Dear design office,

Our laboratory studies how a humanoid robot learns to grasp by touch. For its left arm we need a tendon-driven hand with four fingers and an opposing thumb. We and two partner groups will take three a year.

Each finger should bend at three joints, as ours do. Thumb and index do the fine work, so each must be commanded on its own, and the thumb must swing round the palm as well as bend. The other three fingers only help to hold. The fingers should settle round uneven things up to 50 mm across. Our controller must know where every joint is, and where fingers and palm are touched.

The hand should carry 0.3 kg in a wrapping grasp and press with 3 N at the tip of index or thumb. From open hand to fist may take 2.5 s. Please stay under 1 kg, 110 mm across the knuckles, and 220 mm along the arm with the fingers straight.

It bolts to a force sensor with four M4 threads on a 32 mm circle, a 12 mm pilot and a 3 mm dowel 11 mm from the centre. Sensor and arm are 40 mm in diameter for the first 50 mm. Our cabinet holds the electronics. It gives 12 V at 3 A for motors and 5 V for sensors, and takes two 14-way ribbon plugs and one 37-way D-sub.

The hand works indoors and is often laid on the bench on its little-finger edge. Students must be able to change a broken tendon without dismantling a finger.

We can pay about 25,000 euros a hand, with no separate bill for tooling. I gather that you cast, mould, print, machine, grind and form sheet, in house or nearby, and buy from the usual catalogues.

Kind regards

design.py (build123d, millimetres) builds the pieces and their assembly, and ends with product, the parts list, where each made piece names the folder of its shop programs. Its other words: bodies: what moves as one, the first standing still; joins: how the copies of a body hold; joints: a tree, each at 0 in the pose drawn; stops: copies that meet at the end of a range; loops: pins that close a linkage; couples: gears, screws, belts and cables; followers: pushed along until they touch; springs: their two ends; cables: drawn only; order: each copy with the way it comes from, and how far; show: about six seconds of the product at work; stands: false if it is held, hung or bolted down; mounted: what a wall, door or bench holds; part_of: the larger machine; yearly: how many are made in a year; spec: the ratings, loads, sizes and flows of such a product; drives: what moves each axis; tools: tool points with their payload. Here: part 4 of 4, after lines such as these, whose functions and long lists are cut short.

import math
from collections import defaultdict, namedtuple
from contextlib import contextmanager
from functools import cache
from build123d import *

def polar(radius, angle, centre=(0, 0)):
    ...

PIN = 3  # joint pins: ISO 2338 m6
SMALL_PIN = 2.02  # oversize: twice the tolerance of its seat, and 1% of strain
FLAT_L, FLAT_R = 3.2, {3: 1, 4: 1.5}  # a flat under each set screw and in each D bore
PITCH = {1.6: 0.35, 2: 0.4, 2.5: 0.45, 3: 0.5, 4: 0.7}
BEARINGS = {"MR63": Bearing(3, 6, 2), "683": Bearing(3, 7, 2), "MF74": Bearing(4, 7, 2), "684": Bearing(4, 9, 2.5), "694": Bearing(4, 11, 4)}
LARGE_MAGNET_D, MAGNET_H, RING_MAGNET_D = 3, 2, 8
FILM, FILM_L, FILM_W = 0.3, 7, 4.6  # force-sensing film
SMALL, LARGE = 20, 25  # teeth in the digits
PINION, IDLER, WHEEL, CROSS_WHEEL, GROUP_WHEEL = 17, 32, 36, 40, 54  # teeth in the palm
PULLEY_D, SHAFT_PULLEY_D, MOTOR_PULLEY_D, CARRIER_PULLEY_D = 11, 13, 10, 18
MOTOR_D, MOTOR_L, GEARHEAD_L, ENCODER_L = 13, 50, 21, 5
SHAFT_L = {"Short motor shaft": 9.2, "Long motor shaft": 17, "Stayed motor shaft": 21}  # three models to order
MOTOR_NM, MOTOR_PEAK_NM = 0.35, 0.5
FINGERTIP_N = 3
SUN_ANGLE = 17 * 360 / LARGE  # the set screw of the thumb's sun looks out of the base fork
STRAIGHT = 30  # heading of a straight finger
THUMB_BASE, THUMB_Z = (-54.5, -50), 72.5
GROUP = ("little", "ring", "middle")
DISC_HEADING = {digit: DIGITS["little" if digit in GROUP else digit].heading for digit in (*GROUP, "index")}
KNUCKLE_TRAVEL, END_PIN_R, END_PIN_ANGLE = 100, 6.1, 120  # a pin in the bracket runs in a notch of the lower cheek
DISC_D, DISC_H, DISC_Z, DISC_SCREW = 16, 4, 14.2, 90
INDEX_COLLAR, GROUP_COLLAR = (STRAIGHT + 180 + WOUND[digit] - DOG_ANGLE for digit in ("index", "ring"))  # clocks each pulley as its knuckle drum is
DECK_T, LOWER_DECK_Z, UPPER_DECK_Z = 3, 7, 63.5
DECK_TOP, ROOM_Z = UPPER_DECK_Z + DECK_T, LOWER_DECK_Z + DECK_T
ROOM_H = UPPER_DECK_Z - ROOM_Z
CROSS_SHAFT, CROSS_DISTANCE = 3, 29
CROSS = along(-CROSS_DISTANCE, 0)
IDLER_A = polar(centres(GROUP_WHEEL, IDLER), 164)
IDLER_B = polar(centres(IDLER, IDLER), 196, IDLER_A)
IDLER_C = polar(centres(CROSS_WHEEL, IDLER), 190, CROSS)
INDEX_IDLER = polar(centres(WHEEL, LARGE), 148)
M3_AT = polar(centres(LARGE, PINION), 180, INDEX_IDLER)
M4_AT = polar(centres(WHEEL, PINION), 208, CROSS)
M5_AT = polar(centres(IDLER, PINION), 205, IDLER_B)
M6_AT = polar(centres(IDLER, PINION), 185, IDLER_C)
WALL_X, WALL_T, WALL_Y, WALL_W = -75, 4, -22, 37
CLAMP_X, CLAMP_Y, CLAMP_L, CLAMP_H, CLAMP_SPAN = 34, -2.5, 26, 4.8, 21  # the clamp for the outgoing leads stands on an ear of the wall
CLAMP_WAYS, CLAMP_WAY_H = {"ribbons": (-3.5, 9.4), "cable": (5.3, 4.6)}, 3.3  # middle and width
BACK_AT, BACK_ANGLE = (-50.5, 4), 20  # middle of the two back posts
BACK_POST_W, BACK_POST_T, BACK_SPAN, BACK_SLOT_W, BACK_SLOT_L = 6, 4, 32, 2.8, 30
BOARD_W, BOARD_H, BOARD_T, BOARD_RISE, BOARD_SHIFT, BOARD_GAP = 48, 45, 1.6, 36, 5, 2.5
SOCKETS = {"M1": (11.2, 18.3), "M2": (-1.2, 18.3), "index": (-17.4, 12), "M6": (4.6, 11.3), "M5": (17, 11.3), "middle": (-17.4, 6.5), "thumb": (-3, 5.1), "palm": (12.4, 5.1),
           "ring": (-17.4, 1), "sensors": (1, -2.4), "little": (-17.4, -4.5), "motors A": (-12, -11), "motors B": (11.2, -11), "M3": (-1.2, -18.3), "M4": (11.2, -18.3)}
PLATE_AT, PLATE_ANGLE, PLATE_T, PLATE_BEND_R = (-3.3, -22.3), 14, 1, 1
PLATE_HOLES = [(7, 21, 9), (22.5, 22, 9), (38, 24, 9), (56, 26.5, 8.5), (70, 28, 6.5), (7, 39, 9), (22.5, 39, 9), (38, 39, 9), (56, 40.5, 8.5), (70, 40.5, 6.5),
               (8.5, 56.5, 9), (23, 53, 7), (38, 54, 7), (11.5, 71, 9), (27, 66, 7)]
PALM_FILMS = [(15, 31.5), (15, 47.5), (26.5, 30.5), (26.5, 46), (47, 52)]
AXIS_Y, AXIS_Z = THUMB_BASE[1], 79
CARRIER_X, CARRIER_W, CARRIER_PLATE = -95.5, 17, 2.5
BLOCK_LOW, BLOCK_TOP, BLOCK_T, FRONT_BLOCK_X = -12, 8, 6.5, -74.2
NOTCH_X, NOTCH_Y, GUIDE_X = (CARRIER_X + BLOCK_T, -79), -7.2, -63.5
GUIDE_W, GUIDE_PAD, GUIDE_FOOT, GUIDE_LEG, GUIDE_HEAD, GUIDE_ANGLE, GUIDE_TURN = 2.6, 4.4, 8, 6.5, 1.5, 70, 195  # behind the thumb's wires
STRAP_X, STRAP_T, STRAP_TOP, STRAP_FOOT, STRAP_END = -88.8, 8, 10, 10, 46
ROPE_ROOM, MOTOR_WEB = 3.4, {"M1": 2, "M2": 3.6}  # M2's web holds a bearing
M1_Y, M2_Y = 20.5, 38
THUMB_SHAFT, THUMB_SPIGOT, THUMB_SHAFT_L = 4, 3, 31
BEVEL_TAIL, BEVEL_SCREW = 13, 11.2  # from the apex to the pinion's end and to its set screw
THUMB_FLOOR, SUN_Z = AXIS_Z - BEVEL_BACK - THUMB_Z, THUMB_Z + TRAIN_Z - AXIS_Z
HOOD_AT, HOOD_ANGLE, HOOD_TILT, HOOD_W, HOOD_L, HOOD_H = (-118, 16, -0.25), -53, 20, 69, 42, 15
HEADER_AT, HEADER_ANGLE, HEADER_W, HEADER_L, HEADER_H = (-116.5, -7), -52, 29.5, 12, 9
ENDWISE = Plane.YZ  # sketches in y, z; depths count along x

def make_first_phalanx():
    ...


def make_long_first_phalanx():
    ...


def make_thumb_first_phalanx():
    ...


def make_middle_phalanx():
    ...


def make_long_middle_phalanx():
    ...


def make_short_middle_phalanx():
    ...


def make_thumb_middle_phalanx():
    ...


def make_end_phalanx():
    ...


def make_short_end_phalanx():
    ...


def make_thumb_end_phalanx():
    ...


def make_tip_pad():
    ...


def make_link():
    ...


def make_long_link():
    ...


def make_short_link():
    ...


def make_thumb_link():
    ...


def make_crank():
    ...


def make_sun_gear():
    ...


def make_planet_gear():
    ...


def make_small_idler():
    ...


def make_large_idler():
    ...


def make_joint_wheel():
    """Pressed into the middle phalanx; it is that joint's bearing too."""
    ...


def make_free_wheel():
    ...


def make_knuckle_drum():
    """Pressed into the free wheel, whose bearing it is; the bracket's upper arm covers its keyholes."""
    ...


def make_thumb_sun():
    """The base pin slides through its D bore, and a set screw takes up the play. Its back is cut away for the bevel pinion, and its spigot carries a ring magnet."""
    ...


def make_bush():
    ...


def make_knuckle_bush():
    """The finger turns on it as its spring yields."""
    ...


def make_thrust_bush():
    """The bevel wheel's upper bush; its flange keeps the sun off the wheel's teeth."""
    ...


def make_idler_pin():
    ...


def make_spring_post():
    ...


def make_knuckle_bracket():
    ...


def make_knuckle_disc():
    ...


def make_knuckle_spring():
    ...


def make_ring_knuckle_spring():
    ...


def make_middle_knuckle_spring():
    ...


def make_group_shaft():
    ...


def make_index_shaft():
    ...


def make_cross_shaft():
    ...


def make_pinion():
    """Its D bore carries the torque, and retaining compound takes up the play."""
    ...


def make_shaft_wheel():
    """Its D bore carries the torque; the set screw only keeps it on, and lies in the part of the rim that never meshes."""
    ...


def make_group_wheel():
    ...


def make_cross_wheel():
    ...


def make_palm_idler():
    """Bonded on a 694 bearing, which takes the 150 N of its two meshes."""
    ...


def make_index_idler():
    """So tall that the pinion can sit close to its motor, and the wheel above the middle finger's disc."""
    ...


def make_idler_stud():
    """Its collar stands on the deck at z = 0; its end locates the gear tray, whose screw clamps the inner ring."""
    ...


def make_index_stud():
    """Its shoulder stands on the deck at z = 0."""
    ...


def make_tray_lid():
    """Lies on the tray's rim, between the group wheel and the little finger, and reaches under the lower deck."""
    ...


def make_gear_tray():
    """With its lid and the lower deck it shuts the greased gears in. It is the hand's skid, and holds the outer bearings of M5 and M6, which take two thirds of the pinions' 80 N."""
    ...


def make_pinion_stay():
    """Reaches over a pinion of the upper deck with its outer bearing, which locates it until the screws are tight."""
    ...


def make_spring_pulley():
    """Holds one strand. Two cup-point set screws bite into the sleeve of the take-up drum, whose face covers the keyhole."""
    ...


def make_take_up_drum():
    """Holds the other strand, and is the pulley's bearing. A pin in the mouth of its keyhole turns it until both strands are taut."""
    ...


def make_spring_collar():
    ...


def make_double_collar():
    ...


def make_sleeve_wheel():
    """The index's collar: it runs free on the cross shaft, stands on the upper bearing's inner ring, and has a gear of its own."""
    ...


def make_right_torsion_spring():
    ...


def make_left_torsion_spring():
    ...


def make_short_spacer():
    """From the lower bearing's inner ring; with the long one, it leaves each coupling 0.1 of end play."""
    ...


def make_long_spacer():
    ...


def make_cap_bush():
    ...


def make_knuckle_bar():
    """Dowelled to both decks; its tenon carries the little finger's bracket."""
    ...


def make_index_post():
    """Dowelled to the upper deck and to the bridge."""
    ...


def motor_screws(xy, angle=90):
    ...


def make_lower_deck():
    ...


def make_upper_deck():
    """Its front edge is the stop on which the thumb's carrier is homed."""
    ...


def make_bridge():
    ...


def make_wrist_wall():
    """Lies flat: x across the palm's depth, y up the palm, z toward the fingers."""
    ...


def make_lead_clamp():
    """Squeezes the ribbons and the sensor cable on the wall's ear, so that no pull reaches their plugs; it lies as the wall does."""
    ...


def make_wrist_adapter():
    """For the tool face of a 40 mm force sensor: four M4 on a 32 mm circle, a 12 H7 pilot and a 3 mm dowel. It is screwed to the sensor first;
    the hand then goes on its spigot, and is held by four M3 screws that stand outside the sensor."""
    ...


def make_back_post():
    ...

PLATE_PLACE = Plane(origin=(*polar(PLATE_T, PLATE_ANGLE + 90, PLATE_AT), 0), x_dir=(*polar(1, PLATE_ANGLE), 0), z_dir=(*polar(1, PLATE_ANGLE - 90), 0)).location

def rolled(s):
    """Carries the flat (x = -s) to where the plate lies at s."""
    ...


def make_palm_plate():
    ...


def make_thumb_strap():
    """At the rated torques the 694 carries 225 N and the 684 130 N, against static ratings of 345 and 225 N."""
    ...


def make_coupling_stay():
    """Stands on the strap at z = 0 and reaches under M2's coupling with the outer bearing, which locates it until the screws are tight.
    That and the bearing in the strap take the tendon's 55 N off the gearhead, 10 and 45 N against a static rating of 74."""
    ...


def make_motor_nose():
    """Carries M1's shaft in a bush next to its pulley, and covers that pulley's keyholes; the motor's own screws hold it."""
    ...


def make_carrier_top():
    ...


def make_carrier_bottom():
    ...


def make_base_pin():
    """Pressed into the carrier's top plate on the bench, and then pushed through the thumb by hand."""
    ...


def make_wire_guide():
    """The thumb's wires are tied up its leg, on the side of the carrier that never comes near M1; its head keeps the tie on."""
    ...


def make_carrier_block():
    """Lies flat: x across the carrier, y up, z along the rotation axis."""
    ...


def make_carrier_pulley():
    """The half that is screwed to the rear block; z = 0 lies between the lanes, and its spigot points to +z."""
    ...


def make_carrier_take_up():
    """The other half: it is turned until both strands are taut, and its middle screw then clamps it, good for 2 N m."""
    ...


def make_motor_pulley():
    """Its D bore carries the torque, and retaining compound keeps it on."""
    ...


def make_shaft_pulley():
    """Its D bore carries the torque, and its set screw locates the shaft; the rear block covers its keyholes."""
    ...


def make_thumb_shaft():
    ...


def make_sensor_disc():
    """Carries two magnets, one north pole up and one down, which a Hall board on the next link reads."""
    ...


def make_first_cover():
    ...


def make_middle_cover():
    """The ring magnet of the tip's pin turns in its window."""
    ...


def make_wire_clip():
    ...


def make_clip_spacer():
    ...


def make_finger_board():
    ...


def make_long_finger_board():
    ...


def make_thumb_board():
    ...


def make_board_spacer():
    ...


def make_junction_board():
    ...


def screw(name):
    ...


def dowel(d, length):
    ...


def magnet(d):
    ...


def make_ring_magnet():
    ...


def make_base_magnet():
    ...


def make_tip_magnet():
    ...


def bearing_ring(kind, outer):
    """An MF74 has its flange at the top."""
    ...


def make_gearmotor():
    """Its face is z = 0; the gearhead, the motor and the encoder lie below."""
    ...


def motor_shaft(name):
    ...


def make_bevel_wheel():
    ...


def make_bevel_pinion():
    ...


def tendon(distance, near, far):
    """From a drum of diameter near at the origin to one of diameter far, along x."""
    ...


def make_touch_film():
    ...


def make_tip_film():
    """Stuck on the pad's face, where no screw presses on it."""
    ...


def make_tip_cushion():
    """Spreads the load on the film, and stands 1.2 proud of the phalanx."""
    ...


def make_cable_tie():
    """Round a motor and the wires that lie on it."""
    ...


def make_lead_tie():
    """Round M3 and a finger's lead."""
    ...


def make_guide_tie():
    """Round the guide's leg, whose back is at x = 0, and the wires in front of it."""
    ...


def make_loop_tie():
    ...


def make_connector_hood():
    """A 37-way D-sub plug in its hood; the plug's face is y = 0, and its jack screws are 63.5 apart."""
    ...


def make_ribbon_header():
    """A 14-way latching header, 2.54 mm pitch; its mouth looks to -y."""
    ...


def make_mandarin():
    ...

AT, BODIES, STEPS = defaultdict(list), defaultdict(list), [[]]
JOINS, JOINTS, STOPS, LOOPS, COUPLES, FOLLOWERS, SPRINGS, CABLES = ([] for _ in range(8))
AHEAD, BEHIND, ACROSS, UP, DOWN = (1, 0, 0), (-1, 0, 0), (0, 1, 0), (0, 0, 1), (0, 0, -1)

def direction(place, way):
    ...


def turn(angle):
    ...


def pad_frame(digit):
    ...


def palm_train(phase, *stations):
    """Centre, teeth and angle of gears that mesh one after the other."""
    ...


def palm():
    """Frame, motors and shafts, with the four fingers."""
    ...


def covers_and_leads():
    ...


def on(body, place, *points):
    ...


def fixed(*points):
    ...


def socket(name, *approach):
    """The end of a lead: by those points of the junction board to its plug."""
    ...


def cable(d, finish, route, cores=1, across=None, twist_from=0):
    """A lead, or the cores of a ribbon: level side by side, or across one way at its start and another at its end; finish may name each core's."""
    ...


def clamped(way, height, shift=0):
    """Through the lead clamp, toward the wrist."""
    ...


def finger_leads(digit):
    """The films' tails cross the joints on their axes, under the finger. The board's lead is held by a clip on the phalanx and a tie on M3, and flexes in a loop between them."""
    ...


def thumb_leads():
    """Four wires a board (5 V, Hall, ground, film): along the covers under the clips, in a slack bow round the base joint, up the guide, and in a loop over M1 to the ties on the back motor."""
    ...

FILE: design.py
def palm_leads():
    end, lengthwise = STRAP_X + ROPE_ROOM + MOTOR_WEB["M1"] + MOTOR_L - 2.5, direction(BOARD, BEHIND)
    cable(CORE, GREY, fixed((end, -31.5, 85), (end + 0.5, -28.5, 88.3), (-39, -20.5, 89.6), (-46.5, -13, 88.8), (-55, -4, 83), (-60, 6, 73)) + socket("M1", (9.5, 28, 12.5), (10.8, 22.5, 13.5), (11.2, 18.8, 10.5)), 6, (AHEAD, lengthwise))
    cable(CORE, GREY, fixed((end + 2, -8.5, 84), (end + 2.3, -5.6, 87.3), (-37.5, -1.5, 89), (-43.5, -1, 87), (-49, 0, 87), (-53, 7, 79), (-52.5, 15, 71)) + socket("M2", (-0.5, 28, 12.5), (-1.2, 22.5, 13.5), (-1.2, 18.8, 10.5)), 6, ((0.5, 1, 0), lengthwise))
    low, high = UPPER_DECK_Z - MOTOR_L + 2, ROOM_Z + MOTOR_L - 2
    over = BOARD_H / 2 + 2  # between the board's edge and the upper deck
    cable(CORE, GREY, fixed((*polar(MOTOR_D / 2, 70, M3_AT), low), (-21, 20, low), (-28, 24.5, low)) + socket("M3", (-6, -19, 10.5)))
    cable(CORE, GREY, fixed((*polar(MOTOR_D / 2, 90, M4_AT), low), (-37.5, -2, low - 1)) + socket("M4", (2, -over, -3), (4, -over, 4), (6.5, -22.5, 10.5), (10, -19.3, 10.8)))
    cable(CORE, GREY, fixed((*polar(MOTOR_D / 2, 125, M5_AT), high)) + socket("M5", (11, over - 1, -4), (16, over, 2), (17, 21, 9.5), (17, 14.5, 10.5)))
    cable(CORE, GREY, fixed((*polar(MOTOR_D / 2, 130, M6_AT), high), (-59, -11, high + 1)) + socket("M6", (11, over + 1, -6), (5.5, over, 2), (5, 21, 9.5), (5, 14.5, 10.5)))
    plate = lambda s, z, out: ("palm", (PLATE_PLACE * rolled(s) * Pos(-s, z, out)).position)
    for s, z in PALM_FILMS:
        hole_s, hole_z, _ = min(PLATE_HOLES, key=lambda at: math.dist(at[:2], (s + 3, z + 1)))
        route = [plate(s, z, PLATE_T + FILM), plate((s + hole_s) / 2, (z + hole_z) / 2, 2.2), plate(hole_s, hole_z, 0.3), plate(hole_s + 4, hole_z, -0.8)]
        route += [plate(along_s, 47, out) for along_s, out in ((34, -0.8), (44, -1.5), (54, -4)) if along_s > hole_s + 6]
        cable(TAIL, DARK, route + fixed((-65, -30, 50), (-65, -14, 56)) + socket("palm", (13, over - 1, -6), (7, over, 1), (6.5, 20, 10.5), (10, 9, 11)))
    x, y = SOCKETS["sensors"]
    slack = fixed((-85, 15.5, 39.8), (-90.5, 22, 41), (-91, 32.5, 43.5), (-84.6, 41, 44.7), (-78.7, 45.6, 41.6), (-76.2, 47.4, 34.2), (-77.7, 46.3, 28.2))
    route = on("palm", BOARD, (x, y, BOARD_T), (x + 4, y + 1.2, 6.5), (x + 11, y + 3.8, 9.3)) + clamped("cable", CLAMP_WAY_H / 2) + slack
    cable(ROUND, GREY, route + on("palm", HOOD, (0, HOOD_L + 9, HOOD_H / 2), (0, HOOD_L, HOOD_H / 2)))
    nested = (CLAMP_WAY_H - CORE) / 3  # each 14-way ribbon is slit into two lanes, and the four lanes nest in the clamp
    for lane in (0, 1):
        x, y = SOCKETS["motors A"]
        start = on("palm", BOARD, (x + 4 * lane - 2, y, BOARD_T), (x + 4 * lane - 1.5, y, 7), (x + 8, y + 1, 12.5 - lane), (x + 22, y + 4.5, 11.5 - lane))
        route = clamped("ribbons", CLAMP_WAY_H - CORE / 2 - lane * nested, (lane - 0.5) * CORE / 2) + fixed((-88 + lane, 13 - 3 * lane, 30), (-101 + 5 * lane, 5 - 7 * lane, 25 - lane))
        cable(CORE, GREY, start + route + on("palm", HEADER, (8 * lane - 4, 5, 19 - 1.5 * lane), (8 * lane - 4, 0, 16)), 7, (DOWN, direction(HEADER, AHEAD)), len(start) + 2)
        x, y = SOCKETS["motors B"]
        start = on("palm", BOARD, (x + 2 * lane - 4, y, BOARD_T), (x + 2 * lane - 3, y + 1, 6.5 - lane), (x + 2, y + 4, 9 - lane))
        route = clamped("ribbons", CORE / 2 + (1 - lane) * nested, (lane - 0.5) * CORE / 2) + fixed((-83 + lane, 9, 29.5), (-84.5 + lane, 1, 23), (-84 + lane, -6, 13), (-85.5 + lane, -14.5 - lane, 6), (-94, -19.5 - lane, 4.5))
        cable(CORE, GREY, start + route + on("palm", HEADER, (18, 3.5 - lane, 4.8), (13 + lane, 0, 4.8)), 7, (DOWN, DOWN))


Names = namedtuple("Names", "first middle end link board spring")
NAMES = {"index": Names("First phalanx", "Middle phalanx", "End phalanx", "Link", "Finger board", "Knuckle spring"),
         "middle": Names("Long first phalanx", "Long middle phalanx", "End phalanx", "Long link", "Long finger board", "Middle knuckle spring"),
         "ring": Names("Long first phalanx", "Middle phalanx", "End phalanx", "Link", "Long finger board", "Ring knuckle spring"),
         "little": Names("First phalanx", "Short middle phalanx", "Short end phalanx", "Short link", "Finger board", "Knuckle spring"),
         "thumb": Names("Thumb first phalanx", "Thumb middle phalanx", "Thumb end phalanx", "Thumb link", "Thumb board", None)}
# Each knuckle runs from straight to 100 degrees between its stops, and each middle joint through 90. A knuckle that is held back bends its middle joint by as much:
# with their springs at rest the three grouped middle joints lie within 6 degrees of each other
RANGES = {"thumb rotation": [0, 90], "thumb base": [-20, 50], "index middle": [-25, 65], "middle middle": [-16, 74],
          **{joint: [DISC_HEADING[digit] - STRAIGHT, DISC_HEADING[digit] - STRAIGHT + KNUCKLE_TRAVEL] for joint, digit in (("index knuckle", "index"), ("group knuckles", "little"))}}
PALM_TRAINS = [palm_train(DISC_HEADING["index"] + DISC_SCREW, ("index knuckle", (0, 0), WHEEL), ("index idler", INDEX_IDLER, LARGE), ("M3", M3_AT, PINION)),
               palm_train(INDEX_COLLAR, ("index sleeve", CROSS, WHEEL), ("M4", M4_AT, PINION)),
               palm_train(DISC_HEADING["little"] + DISC_SCREW, ("group knuckles", (0, 0), GROUP_WHEEL), ("idler A", IDLER_A, IDLER), ("idler B", IDLER_B, IDLER), ("M5", M5_AT, PINION)),
               palm_train(GROUP_COLLAR + 180, ("cross shaft", CROSS, CROSS_WHEEL), ("idler C", IDLER_C, IDLER), ("M6", M6_AT, PINION))]
GEARS = {joint: gear for gears in PALM_TRAINS for joint, gear in gears.items()}
MOTORS, PADS, BRACKETS, DRUMS, TAKE_UPS = {}, {}, {}, {}, {}
SUN_AT = Pos(*THUMB_BASE, AXIS_Z + SUN_Z) * turn(SUN_ANGLE)
GUIDE_AT = Pos(GUIDE_X, AXIS_Y, AXIS_Z + BLOCK_TOP + CARRIER_PLATE) * turn(GUIDE_TURN)
WRIST = Pos(WALL_X, WALL_Y, ROOM_Z + ROOM_H / 2) * ENDWISE.location
BACK_PLANE = Plane(origin=(0, 0, ROOM_Z + ROOM_H / 2), x_dir=(*polar(-1, BACK_ANGLE), 0), z_dir=(*polar(1, BACK_ANGLE + 90), 0)).location
BOARD = Pos(*BACK_AT, 0) * BACK_PLANE * Pos(-BOARD_SHIFT, 0, BACK_POST_T / 2 + BOARD_GAP)
CLAMP = WRIST * Pos(CLAMP_X, CLAMP_Y, 0)
HOOD, HEADER = Pos(*HOOD_AT) * turn(HOOD_ANGLE) * Rot(HOOD_TILT, 0, 0), Pos(*HEADER_AT, 0) * turn(HEADER_ANGLE)
ROUND, CORE, WIRE, TAIL = 3.5, 1, 0.45, 0.25
GREY, DARK, RED, BLUE = "#9497a0 plastic", "black plastic", "#b0243c plastic", "#2f6fb0 plastic"
palm()
covers_and_leads()
for name in (*GROUP, "index"):
    finger_leads(name)
thumb_leads()
palm_leads()


def copies(name, piece):
    return [place * piece for place in AT[name]]


if __name__ == "__main__":
    assembly = Compound(children=[
        *copies("Lower deck", make_lower_deck()),  # Lower deck
        *copies("683 outer ring", bearing_ring("683", True)),  # 683 outer ring
        *copies("683 inner ring", bearing_ring("683", False)),  # 683 inner ring
        *copies("684 outer ring", bearing_ring("684", True)),  # 684 outer ring
        *copies("684 inner ring", bearing_ring("684", False)),  # 684 inner ring
        *copies("694 outer ring", bearing_ring("694", True)),  # 694 outer ring
        *copies("694 inner ring", bearing_ring("694", False)),  # 694 inner ring
        *copies("MF74 outer ring", bearing_ring("MF74", True)),  # MF74 outer ring
        *copies("MF74 inner ring", bearing_ring("MF74", False)),  # MF74 inner ring
        *copies("MR63 outer ring", bearing_ring("MR63", True)),  # MR63 outer ring
        *copies("MR63 inner ring", bearing_ring("MR63", False)),  # MR63 inner ring
        *copies("Gearmotor", make_gearmotor()),  # Gearmotor
        *copies("Short motor shaft", motor_shaft("Short motor shaft")),  # Short motor shaft
        *copies("Motor screw", screw("DIN965 M1.6x5")),  # Motor screw
        *copies("Pinion", make_pinion()),  # Pinion
        *copies("Knuckle bar", make_knuckle_bar()),  # Knuckle bar
        *copies("Knuckle bracket", make_knuckle_bracket()),  # Knuckle bracket
        *copies("Ring magnet", make_ring_magnet()),  # Ring magnet
        *copies("Large magnet", magnet(LARGE_MAGNET_D)),  # Large magnet
        *copies("Dowel 2x6", dowel(SMALL_PIN, 6)),  # Dowel 2x6
        *copies("Cap screw M2x8", screw("ISO4762 M2x8")),  # Cap screw M2x8
        *copies("Free wheel", make_free_wheel()),  # Free wheel
        *copies("Knuckle drum", make_knuckle_drum()),  # Knuckle drum
        *copies("Wrist wall", make_wrist_wall()),  # Wrist wall
        *copies("Back post", make_back_post()),  # Back post
        *copies("Countersunk screw M2x8", screw("ISO10642 M2x8")),  # Countersunk screw M2x8
        *copies("Cross shaft", make_cross_shaft()),  # Cross shaft
        *copies("Shaft wheel", make_shaft_wheel()),  # Shaft wheel
        *copies("Cross wheel", make_cross_wheel()),  # Cross wheel
        *copies("Short spacer", make_short_spacer()),  # Short spacer
        *copies("Spring pulley", make_spring_pulley()),  # Spring pulley
        *copies("Take-up drum", make_take_up_drum()),  # Take-up drum
        *copies("Double collar", make_double_collar()),  # Double collar
        *copies("Left torsion spring", make_left_torsion_spring()),  # Left torsion spring
        *copies("Spring collar", make_spring_collar()),  # Spring collar
        *copies("Set screw M2x3", screw("ISO4026 M2x3")),  # Set screw M2x3
        *copies("Cup set screw M2x3", screw("ISO4029 M2x3")),  # Cup set screw M2x3
        *copies("Set screw M2x2", screw("ISO4026 M2x2")),  # Set screw M2x2
        *copies("Finger tendon", tendon(CROSS_DISTANCE, PULLEY_D, PULLEY_D)),  # Finger tendon
        *copies("Right torsion spring", make_right_torsion_spring()),  # Right torsion spring
        *copies("Long spacer", make_long_spacer()),  # Long spacer
        *copies("Upper deck", make_upper_deck()),  # Upper deck
        *copies("Dowel 2x10", dowel(SMALL_PIN, 10)),  # Dowel 2x10
        *copies("Pinion stay", make_pinion_stay()),  # Pinion stay
        *copies("Countersunk screw M2x10", screw("ISO10642 M2x10")),  # Countersunk screw M2x10
        *copies("Index stud", make_index_stud()),  # Index stud
        *copies("Index idler", make_index_idler()),  # Index idler
        *copies("Index post", make_index_post()),  # Index post
        *copies("Sleeve wheel", make_sleeve_wheel()),  # Sleeve wheel
        *copies("Bridge", make_bridge()),  # Bridge
        *copies("Cap bush", make_cap_bush()),  # Cap bush
        *copies("Cap screw M2x30", screw("ISO4762 M2x30")),  # Cap screw M2x30
        *copies("First phalanx", make_first_phalanx()),  # First phalanx
        *copies("Knuckle bush", make_knuckle_bush()),  # Knuckle bush
        *copies("Finger board", make_finger_board()),  # Finger board
        *copies("Small idler", make_small_idler()),  # Small idler
        *copies("Dowel 2x14", dowel(SMALL_PIN, 14)),  # Dowel 2x14
        *copies("Idler pin", make_idler_pin()),  # Idler pin
        *copies("Short middle phalanx", make_short_middle_phalanx()),  # Short middle phalanx
        *copies("Joint wheel", make_joint_wheel()),  # Joint wheel
        *copies("Bush", make_bush()),  # Bush
        *copies("Short end phalanx", make_short_end_phalanx()),  # Short end phalanx
        *copies("Tip film", make_tip_film()),  # Tip film
        *copies("Tip cushion", make_tip_cushion()),  # Tip cushion
        *copies("Tip pad", make_tip_pad()),  # Tip pad
        *copies("Pad screw", screw("DIN965 M1.6x8")),  # Pad screw
        *copies("Dowel 2x4", dowel(SMALL_PIN, 4)),  # Dowel 2x4
        *copies("Short link", make_short_link()),  # Short link
        *copies("Crank", make_crank()),  # Crank
        *copies("Dowel 3x12", dowel(PIN, 12)),  # Dowel 3x12
        *copies("Dowel 3x14", dowel(PIN, 14)),  # Dowel 3x14
        *copies("Planet gear", make_planet_gear()),  # Planet gear
        *copies("Sun gear", make_sun_gear()),  # Sun gear
        *copies("Knuckle disc", make_knuckle_disc()),  # Knuckle disc
        *copies("Spring post", make_spring_post()),  # Spring post
        *copies("Knuckle spring", make_knuckle_spring()),  # Knuckle spring
        *copies("Ring knuckle spring", make_ring_knuckle_spring()),  # Ring knuckle spring
        *copies("Middle knuckle spring", make_middle_knuckle_spring()),  # Middle knuckle spring
        *copies("Long first phalanx", make_long_first_phalanx()),  # Long first phalanx
        *copies("Long finger board", make_long_finger_board()),  # Long finger board
        *copies("Large idler", make_large_idler()),  # Large idler
        *copies("Touch film", make_touch_film()),  # Touch film
        *copies("Middle phalanx", make_middle_phalanx()),  # Middle phalanx
        *copies("End phalanx", make_end_phalanx()),  # End phalanx
        *copies("Link", make_link()),  # Link
        *copies("Long middle phalanx", make_long_middle_phalanx()),  # Long middle phalanx
        *copies("Long link", make_long_link()),  # Long link
        *copies("Group shaft", make_group_shaft()),  # Group shaft
        *copies("Group wheel", make_group_wheel()),  # Group wheel
        *copies("Index shaft", make_index_shaft()),  # Index shaft
        *copies("Set screw M2.5x6", screw("ISO4026 M2.5x6")),  # Set screw M2.5x6
        *copies("Idler stud", make_idler_stud()),  # Idler stud
        *copies("Palm idler", make_palm_idler()),  # Palm idler
        *copies("Gear tray", make_gear_tray()),  # Gear tray
        *copies("Tray lid", make_tray_lid()),  # Tray lid
        *copies("Lid screw", screw("ISO7045 M2x3")),  # Lid screw
        *copies("Clip screw", screw("ISO7045 M1.6x4")),  # Clip screw
        *copies("Lead tie", make_lead_tie()),  # Lead tie
        *copies("Palm plate", make_palm_plate()),  # Palm plate
        *copies("Plate screw", screw("ISO7045 M2x3")),  # Plate screw
        *copies("Thumb strap", make_thumb_strap()),  # Thumb strap
        *copies("Long motor shaft", motor_shaft("Long motor shaft")),  # Long motor shaft
        *copies("Motor nose", make_motor_nose()),  # Motor nose
        *copies("Nose screw", screw("DIN965 M1.6x16")),  # Nose screw
        *copies("Shaft pulley", make_shaft_pulley()),  # Shaft pulley
        *copies("Carrier block", make_carrier_block()),  # Carrier block
        *copies("Thumb shaft", make_thumb_shaft()),  # Thumb shaft
        *copies("Set screw M1.6x4", screw("ISO4026 M1.6x4")),  # Set screw M1.6x4
        *copies("Bevel pinion", make_bevel_pinion()),  # Bevel pinion
        *copies("Thumb first phalanx", make_thumb_first_phalanx()),  # Thumb first phalanx
        *copies("Bevel wheel", make_bevel_wheel()),  # Bevel wheel
        *copies("Dowel 2x16", dowel(SMALL_PIN, 16)),  # Dowel 2x16
        *copies("Thumb middle phalanx", make_thumb_middle_phalanx()),  # Thumb middle phalanx
        *copies("Thumb end phalanx", make_thumb_end_phalanx()),  # Thumb end phalanx
        *copies("Thumb link", make_thumb_link()),  # Thumb link
        *copies("Dowel 3x16", dowel(PIN, 16)),  # Dowel 3x16
        *copies("Dowel 3x20", dowel(PIN, 20)),  # Dowel 3x20
        *copies("Thumb sun", make_thumb_sun()),  # Thumb sun
        *copies("First cover", make_first_cover()),  # First cover
        *copies("Thumb board", make_thumb_board()),  # Thumb board
        *copies("Cover screw", screw("ISO7045 M1.6x6")),  # Cover screw
        *copies("Clip spacer", make_clip_spacer()),  # Clip spacer
        *copies("Wire clip", make_wire_clip()),  # Wire clip
        *copies("Middle cover", make_middle_cover()),  # Middle cover
        *copies("Sensor disc", make_sensor_disc()),  # Sensor disc
        *copies("Carrier bottom", make_carrier_bottom()),  # Carrier bottom
        *copies("Countersunk screw M2x6", screw("ISO10642 M2x6")),  # Countersunk screw M2x6
        *copies("Carrier top", make_carrier_top()),  # Carrier top
        *copies("Guide screw", screw("ISO7045 M2x3")),  # Guide screw
        *copies("Base pin", make_base_pin()),  # Base pin
        *copies("Thrust bush", make_thrust_bush()),  # Thrust bush
        *copies("Base magnet", make_base_magnet()),  # Base magnet
        *copies("Tip magnet", make_tip_magnet()),  # Tip magnet
        *copies("Dowel 3x18", dowel(PIN, 18)),  # Dowel 3x18
        *copies("Wire guide", make_wire_guide()),  # Wire guide
        *copies("Guide tie", make_guide_tie()),  # Guide tie
        *copies("Stayed motor shaft", motor_shaft("Stayed motor shaft")),  # Stayed motor shaft
        *copies("Web screw", screw("DIN965 M1.6x6")),  # Web screw
        *copies("Coupling stay", make_coupling_stay()),  # Coupling stay
        *copies("Countersunk screw M2x20", screw("ISO10642 M2x20")),  # Countersunk screw M2x20
        *copies("Thumb tendon", tendon(M2_Y, PULLEY_D, SHAFT_PULLEY_D)),  # Thumb tendon
        *copies("Motor pulley", make_motor_pulley()),  # Motor pulley
        *copies("Carrier pulley", make_carrier_pulley()),  # Carrier pulley
        *copies("Carrier take-up", make_carrier_take_up()),  # Carrier take-up
        *copies("Carrier tendon", tendon(M1_Y, MOTOR_PULLEY_D, CARRIER_PULLEY_D)),  # Carrier tendon
        *copies("Cable tie", make_cable_tie()),  # Cable tie
        *copies("Loop tie", make_loop_tie()),  # Loop tie
        *copies("Wrist adapter", make_wrist_adapter()),  # Wrist adapter
        *copies("Countersunk screw M3x8", screw("ISO10642 M3x8")),  # Countersunk screw M3x8
        *copies("Junction board", make_junction_board()),  # Junction board
        *copies("Board spacer", make_board_spacer()),  # Board spacer
        *copies("Lead clamp", make_lead_clamp()),  # Lead clamp
        *copies("Connector hood", make_connector_hood()),  # Connector hood
        *copies("Ribbon header", make_ribbon_header()),  # Ribbon header
        *copies("Mandarin", make_mandarin()),  # Mandarin
    ])

# ================================================================ The product
BLACK, BRIGHT = "black anodised", "aluminium"

MADE = {
    ("aluminium 7075-T6", BLACK): ["First phalanx", "Long first phalanx", "Thumb first phalanx", "Middle phalanx", "Long middle phalanx", "Short middle phalanx", "Thumb middle phalanx",
                                   "End phalanx", "Short end phalanx", "Thumb end phalanx", "Carrier block", "Carrier pulley", "Motor nose"],
    ("aluminium 7075-T6", BRIGHT): ["Lower deck", "Upper deck", "Knuckle bar", "Index post", "Bridge", "Wrist wall", "Back post", "Knuckle bracket", "Thumb strap", "Carrier top",
                                    "Carrier bottom", "Tip pad", "Wrist adapter", "Carrier take-up", "Sensor disc", "Short spacer", "Long spacer", "Spring pulley", "Gear tray",
                                    "Pinion stay", "Coupling stay", "Lead clamp", "Double collar"],
    ("aluminium 5052-H32", "#e3cb25 paint"): ["Palm plate"],
    ("aluminium 5052-H32", BRIGHT): ["Tray lid"],
    ("brass C360", "brass"): ["Sun gear", "Planet gear", "Shaft wheel", "Index idler", "Sleeve wheel", "Knuckle drum", "Take-up drum", "Spring collar",
                              "Bush", "Knuckle bush", "Thrust bush", "Cap bush", "Clip spacer"],
    # Hard-drawn CuSn8, yield 550 MPa; steel would short the ring magnets. With the dogs closed a tooth has 145 MPa at the root, against 210 in fatigue, and 750 on the flank,
    # which first yields at 920; all of M6's peak on one finger gives 375 at the root
    ("phosphor bronze", "bronze"): ["Small idler", "Large idler", "Joint wheel", "Free wheel", "Thumb sun"],
    ("brass C260", "brass"): ["Wire clip", "Wire guide"],
    ("alloy steel 42CrMo4", "blackened steel"): ["Pinion", "Palm idler", "Cross wheel", "Group wheel"],  # sold quenched and tempered; M5's pinion has 140 MPa at the root and 830 on the flank, at 40 rpm
    ("stainless steel 303", "stainless steel"): ["Knuckle disc", "Spring post", "Idler pin", "Idler stud", "Index stud", "Motor pulley", "Shaft pulley", "Base pin"],
    ("stainless steel 420", "stainless steel"): ["Group shaft", "Index shaft", "Cross shaft", "Thumb shaft"],
    ("stainless steel 304", "stainless steel"): ["Link", "Long link", "Short link", "Thumb link", "Crank"],
    ("spring steel", "nickel"): ["Knuckle spring", "Ring knuckle spring", "Middle knuckle spring"],
    ("spring steel", "steel"): ["Right torsion spring", "Left torsion spring"],
    ("acrylic", "clear"): ["First cover", "Middle cover"],
    ("FR4", "black plastic"): ["Finger board", "Long finger board", "Thumb board", "Junction board"],
}
STANDARDS = {"Cap screw": "ISO4762", "Countersunk screw": "ISO10642", "Set screw": "ISO4026", "Dowel": "ISO2338"}
GEARMOTOR = "coreless DC motor 12 V 2 W with ball-bearing planetary gearbox 256:1 and encoder, 13 mm"
CATALOGUE = {"683": "618/3", "684": "618/4", "694": "619/4"}


def thread(d, start, end, male=False):
    return {"male": male, "d": d, "pitch": PITCH[d], "from": [round(v, 3) for v in start], "to": [round(v, 3) for v in end]}


def small_screw(length, finish):
    return {"bought": f"countersunk screw DIN 965 M1.6x{length}", "material": finish, "finish": finish, "threads": [thread(1.6, (0, 0, -0.75), (0, 0, -length), True)]}


BOUGHT = {
    **{name: {"bought": f"{STANDARDS[kind]} {size}"} for name in AT for kind, _, size in [name.rpartition(" ")] if kind in STANDARDS},
    **{name: {"bought": GEARMOTOR, "material": "steel", "finish": "stainless steel"} for name in SHAFT_L},
    **{f"{kind} {ring} ring": {"bought": f"open ball bearing {CATALOGUE.get(kind, kind)}, {shaft} x {d} x {w}", "material": "steel", "finish": "steel"}
       for kind, (shaft, d, w) in BEARINGS.items() for ring in ("inner", "outer")},
    "Gearmotor": {"bought": GEARMOTOR, "material": "steel", "finish": "stainless steel", "grams": 30, "threads": [thread(1.6, (*xy, 0), (*xy, -4)) for xy in motor_screws((0, 0), 0)]},
    "Motor screw": small_screw(5, "steel"),
    "Web screw": small_screw(6, "steel"),
    "Nose screw": small_screw(16, "steel"),
    "Pad screw": small_screw(8, "brass"),
    **{f"Dowel 2x{length}": {"bought": f"hardened oversize dowel pin {SMALL_PIN:g} x {length}", "material": "steel", "finish": "steel"} for length in (4, 6, 10, 14, 16)},
    "Countersunk screw M2x6": {"bought": "ISO10642 M2x6", "finish": "brass"},
    "Cover screw": {"bought": "ISO7045 M1.6x6", "finish": "brass"},
    "Plate screw": {"bought": "ISO7045 M2x3", "finish": "nickel"},
    "Guide screw": {"bought": "ISO7045 M2x3", "finish": "brass"},
    "Lid screw": {"bought": "ISO7045 M2x3"},
    "Set screw M1.6x4": {"bought": "ISO4026 M1.6x4", "finish": "steel"},
    "Cup set screw M2x3": {"bought": "cup-point set screw ISO 4029 M2x3, 45H", "material": "steel", "finish": "blackened steel", "threads": [thread(2, (0, 0, 0), (0, 0, -3), True)]},
    "Clip screw": {"bought": "ISO7045 M1.6x4", "finish": "blackened steel"},
    **{name: {"bought": f"NdFeB ring magnet {size}, magnetised across", "material": "steel", "finish": "nickel"}
       for name, size in (("Ring magnet", "8 x 5.1 x 2"), ("Base magnet", "10 x 6 x 2"), ("Tip magnet", "6 x 3.05 x 1"))},
    "Large magnet": {"bought": "MAGNET 3x2"},
    "Bevel wheel": {"bought": "bevel gear, module 0.6, 30 teeth, 16MnCr5, teeth case-hardened to 58 HRC", "material": "steel", "finish": "blackened steel"},
    "Bevel pinion": {"bought": "bevel pinion, module 0.6, 15 teeth, 16MnCr5, teeth case-hardened to 58 HRC, 3 mm D bore", "material": "steel", "finish": "blackened steel",
                     "threads": [thread(2, (3.7, 0, -BEVEL_SCREW), (FLAT_R[THUMB_SPIGOT], 0, -BEVEL_SCREW))]},
    **{name: {"bought": "wire rope 7x19, 0.6 mm stainless, nylon-coated: two strands with a swaged 1.6 mm ball on each end", "material": "stainless steel", "finish": "black plastic"}
       for name in ("Finger tendon", "Thumb tendon", "Carrier tendon")},
    "Touch film": {"bought": "force-sensing resistor 7 x 4.6, self-adhesive", "material": "PET", "finish": "black plastic"},
    "Tip film": {"bought": "force-sensing resistor, 7 mm round, self-adhesive", "material": "PET", "finish": "#c4c7cc plastic"},
    "Tip cushion": {"bought": "self-adhesive silicone dot 7.5 x 1", "material": "silicone", "finish": "clear"},
    "Board spacer": {"bought": "nylon spacer 2.2 x 4 x 2.5", "material": "PA6", "finish": "white plastic"},
    **{name: {"bought": "cable tie 2 x 70", "material": "PA6", "finish": "black plastic"} for name in ("Cable tie", "Loop tie", "Lead tie")},
    "Guide tie": {"bought": "nylon lacing tape 1.3 x 0.3", "material": "PA6", "finish": "#c9c6bd plastic"},
    "Connector hood": {"bought": "37-way D-sub plug in a metallised hood", "material": "ABS", "finish": "#a9adb5 paint", "grams": 32},
    "Ribbon header": {"bought": "14-way latching ribbon header, 2.54 mm", "material": "PBT-GF30", "finish": "#cfcfc6 plastic"},
    "Mandarin": {"bought": "mandarin", "finish": "#ee7410 plastic", "grams": 90, "prop": True},
}
# Rated at the joint, against what 0.35 N m gives after gearing and friction: M1 1.75:1, 0.55; M2 2.34:1, 0.66; M3 36:17, 0.59; M4 36:17, 0.53; M5 54:17, 1; M6 40:17, 0.6.
# Each bridge limits its current to its drive's rating. M5 and M6 are rated for three fingers together; the controller stops them when one finger's spring is at its hard stop,
# and opens with one finger's share of the current, as the springs have no give that way.
# The knuckles and the thumb's rotation are homed on their stops, at a fifth of that current.
DRIVES = [("thumb rotation", "M1", 0.5, 90, None), ("thumb base", "M2", 0.6, 90, "thumb rotation"), ("index knuckle", "M3", 0.3, 90, None),
          ("index middle", "M4", 0.23, 90, "index knuckle"), ("group knuckles", "M5", 0.9, 60, None), ("middle middle", "M6", 0.48, 60, "group knuckles")]

product = {
    "name": "Babybot hand",
    "yearly": 3,
    "pieces": {**{name: {"folder": name.lower().replace(" ", "_").replace("-", "_"), "material": material, "finish": finish} for (material, finish), names in MADE.items() for name in names}, **BOUGHT},
    "bodies": dict(BODIES),
    # The screws of the acrylic covers have a dry nylon patch, and every other screw and set screw gets threadlocker. The palm's gears, the bevel pair and the trains inside the digits get grease. Outer rings, magnets and D bores are bonded; films and Hall boards are on adhesive tape.
    "joins": JOINS,
    "joints": JOINTS,
    "stops": STOPS,
    "loops": LOOPS,
    # A knuckle that turns takes its free wheel along, and the carrier takes the thumb shaft: M4, M6 and M2 must turn with it, as "with" under drives says.
    "couples": COUPLES,
    "followers": FOLLOWERS,  # each knuckle spring holds its finger against the disc's stops, with 0.04 N m against 0.02 of weight
    "springs": SPRINGS,
    # Supply, from the cabinet: 12 V, fused at 3 A, for six current-limited bridges (0.5 A each), which the arm's stop button cuts; 5 V 0.3 A for the sensors, which stays on.
    # M1 to M6: bridges 1 to 6 and counters 1 to 6, by a six-way ribbon each (winding, 5 V, ground, A, B) to the junction board, then three to each 14-way header.
    # 11 Hall sensors and 18 force films: 29 analogue inputs, those of the films with 10k to ground, by the digits' and the palm's leads to the junction board, then the 37-way plug.
    # Every lead ends in a keyed plug. The films' two-core tails are lacquered to the links between the joints, and the three outgoing leads pass the lead clamp
    "cables": CABLES,
    "order": STEPS[0],
    "drives": [{"joint": joint, "by": MOTORS[motor], "rated": rated, "peak": round(rated * MOTOR_PEAK_NM / MOTOR_NM, 2), "speed": speed, **({"with": other} if other else {})}
               for joint, motor, rated, speed, other in DRIVES],
    "tools": [{"on": PADS["index"][0], "at": PADS["index"][1], "payload_kg": 0.3}],
    "show": [{"move": {"fruit": 95, "thumb base": -10, "index knuckle": -10}, "seconds": 0.8},
             {"move": {"group knuckles": -88, "middle middle": -14, "index knuckle": -32, "index middle": -22, "thumb base": -18, "thumb rotation": 75}, "seconds": 1.5},
             {"move": {"index knuckle": 45, "index middle": 50, "group knuckles": 0, "middle middle": 50}, "seconds": 1.5},
             {"move": {"index knuckle": -20, "index middle": -10, "group knuckles": -10, "middle middle": 0}, "seconds": 1},
             {"move": {"thumb rotation": 0, "group knuckles": 0}, "seconds": 0.8},
             {"move": {"fruit": 0}, "seconds": 0.6},
             {"move": {"index knuckle": 0, "index middle": 0, "thumb base": 0}, "seconds": 0.8}],
    "stands": False,
    "mounted": ["Wrist adapter-1"],
    "part_of": "humanoid robot arm",
    "spec": {"grams": 750,
             "volts": 12,
             "loads": [{"on": copy, "newtons": FINGERTIP_N, "at": at, "way": direction(pad_frame(digit), ACROSS)} for digit, (copy, at) in PADS.items() if digit in ("index", "thumb")]},
}
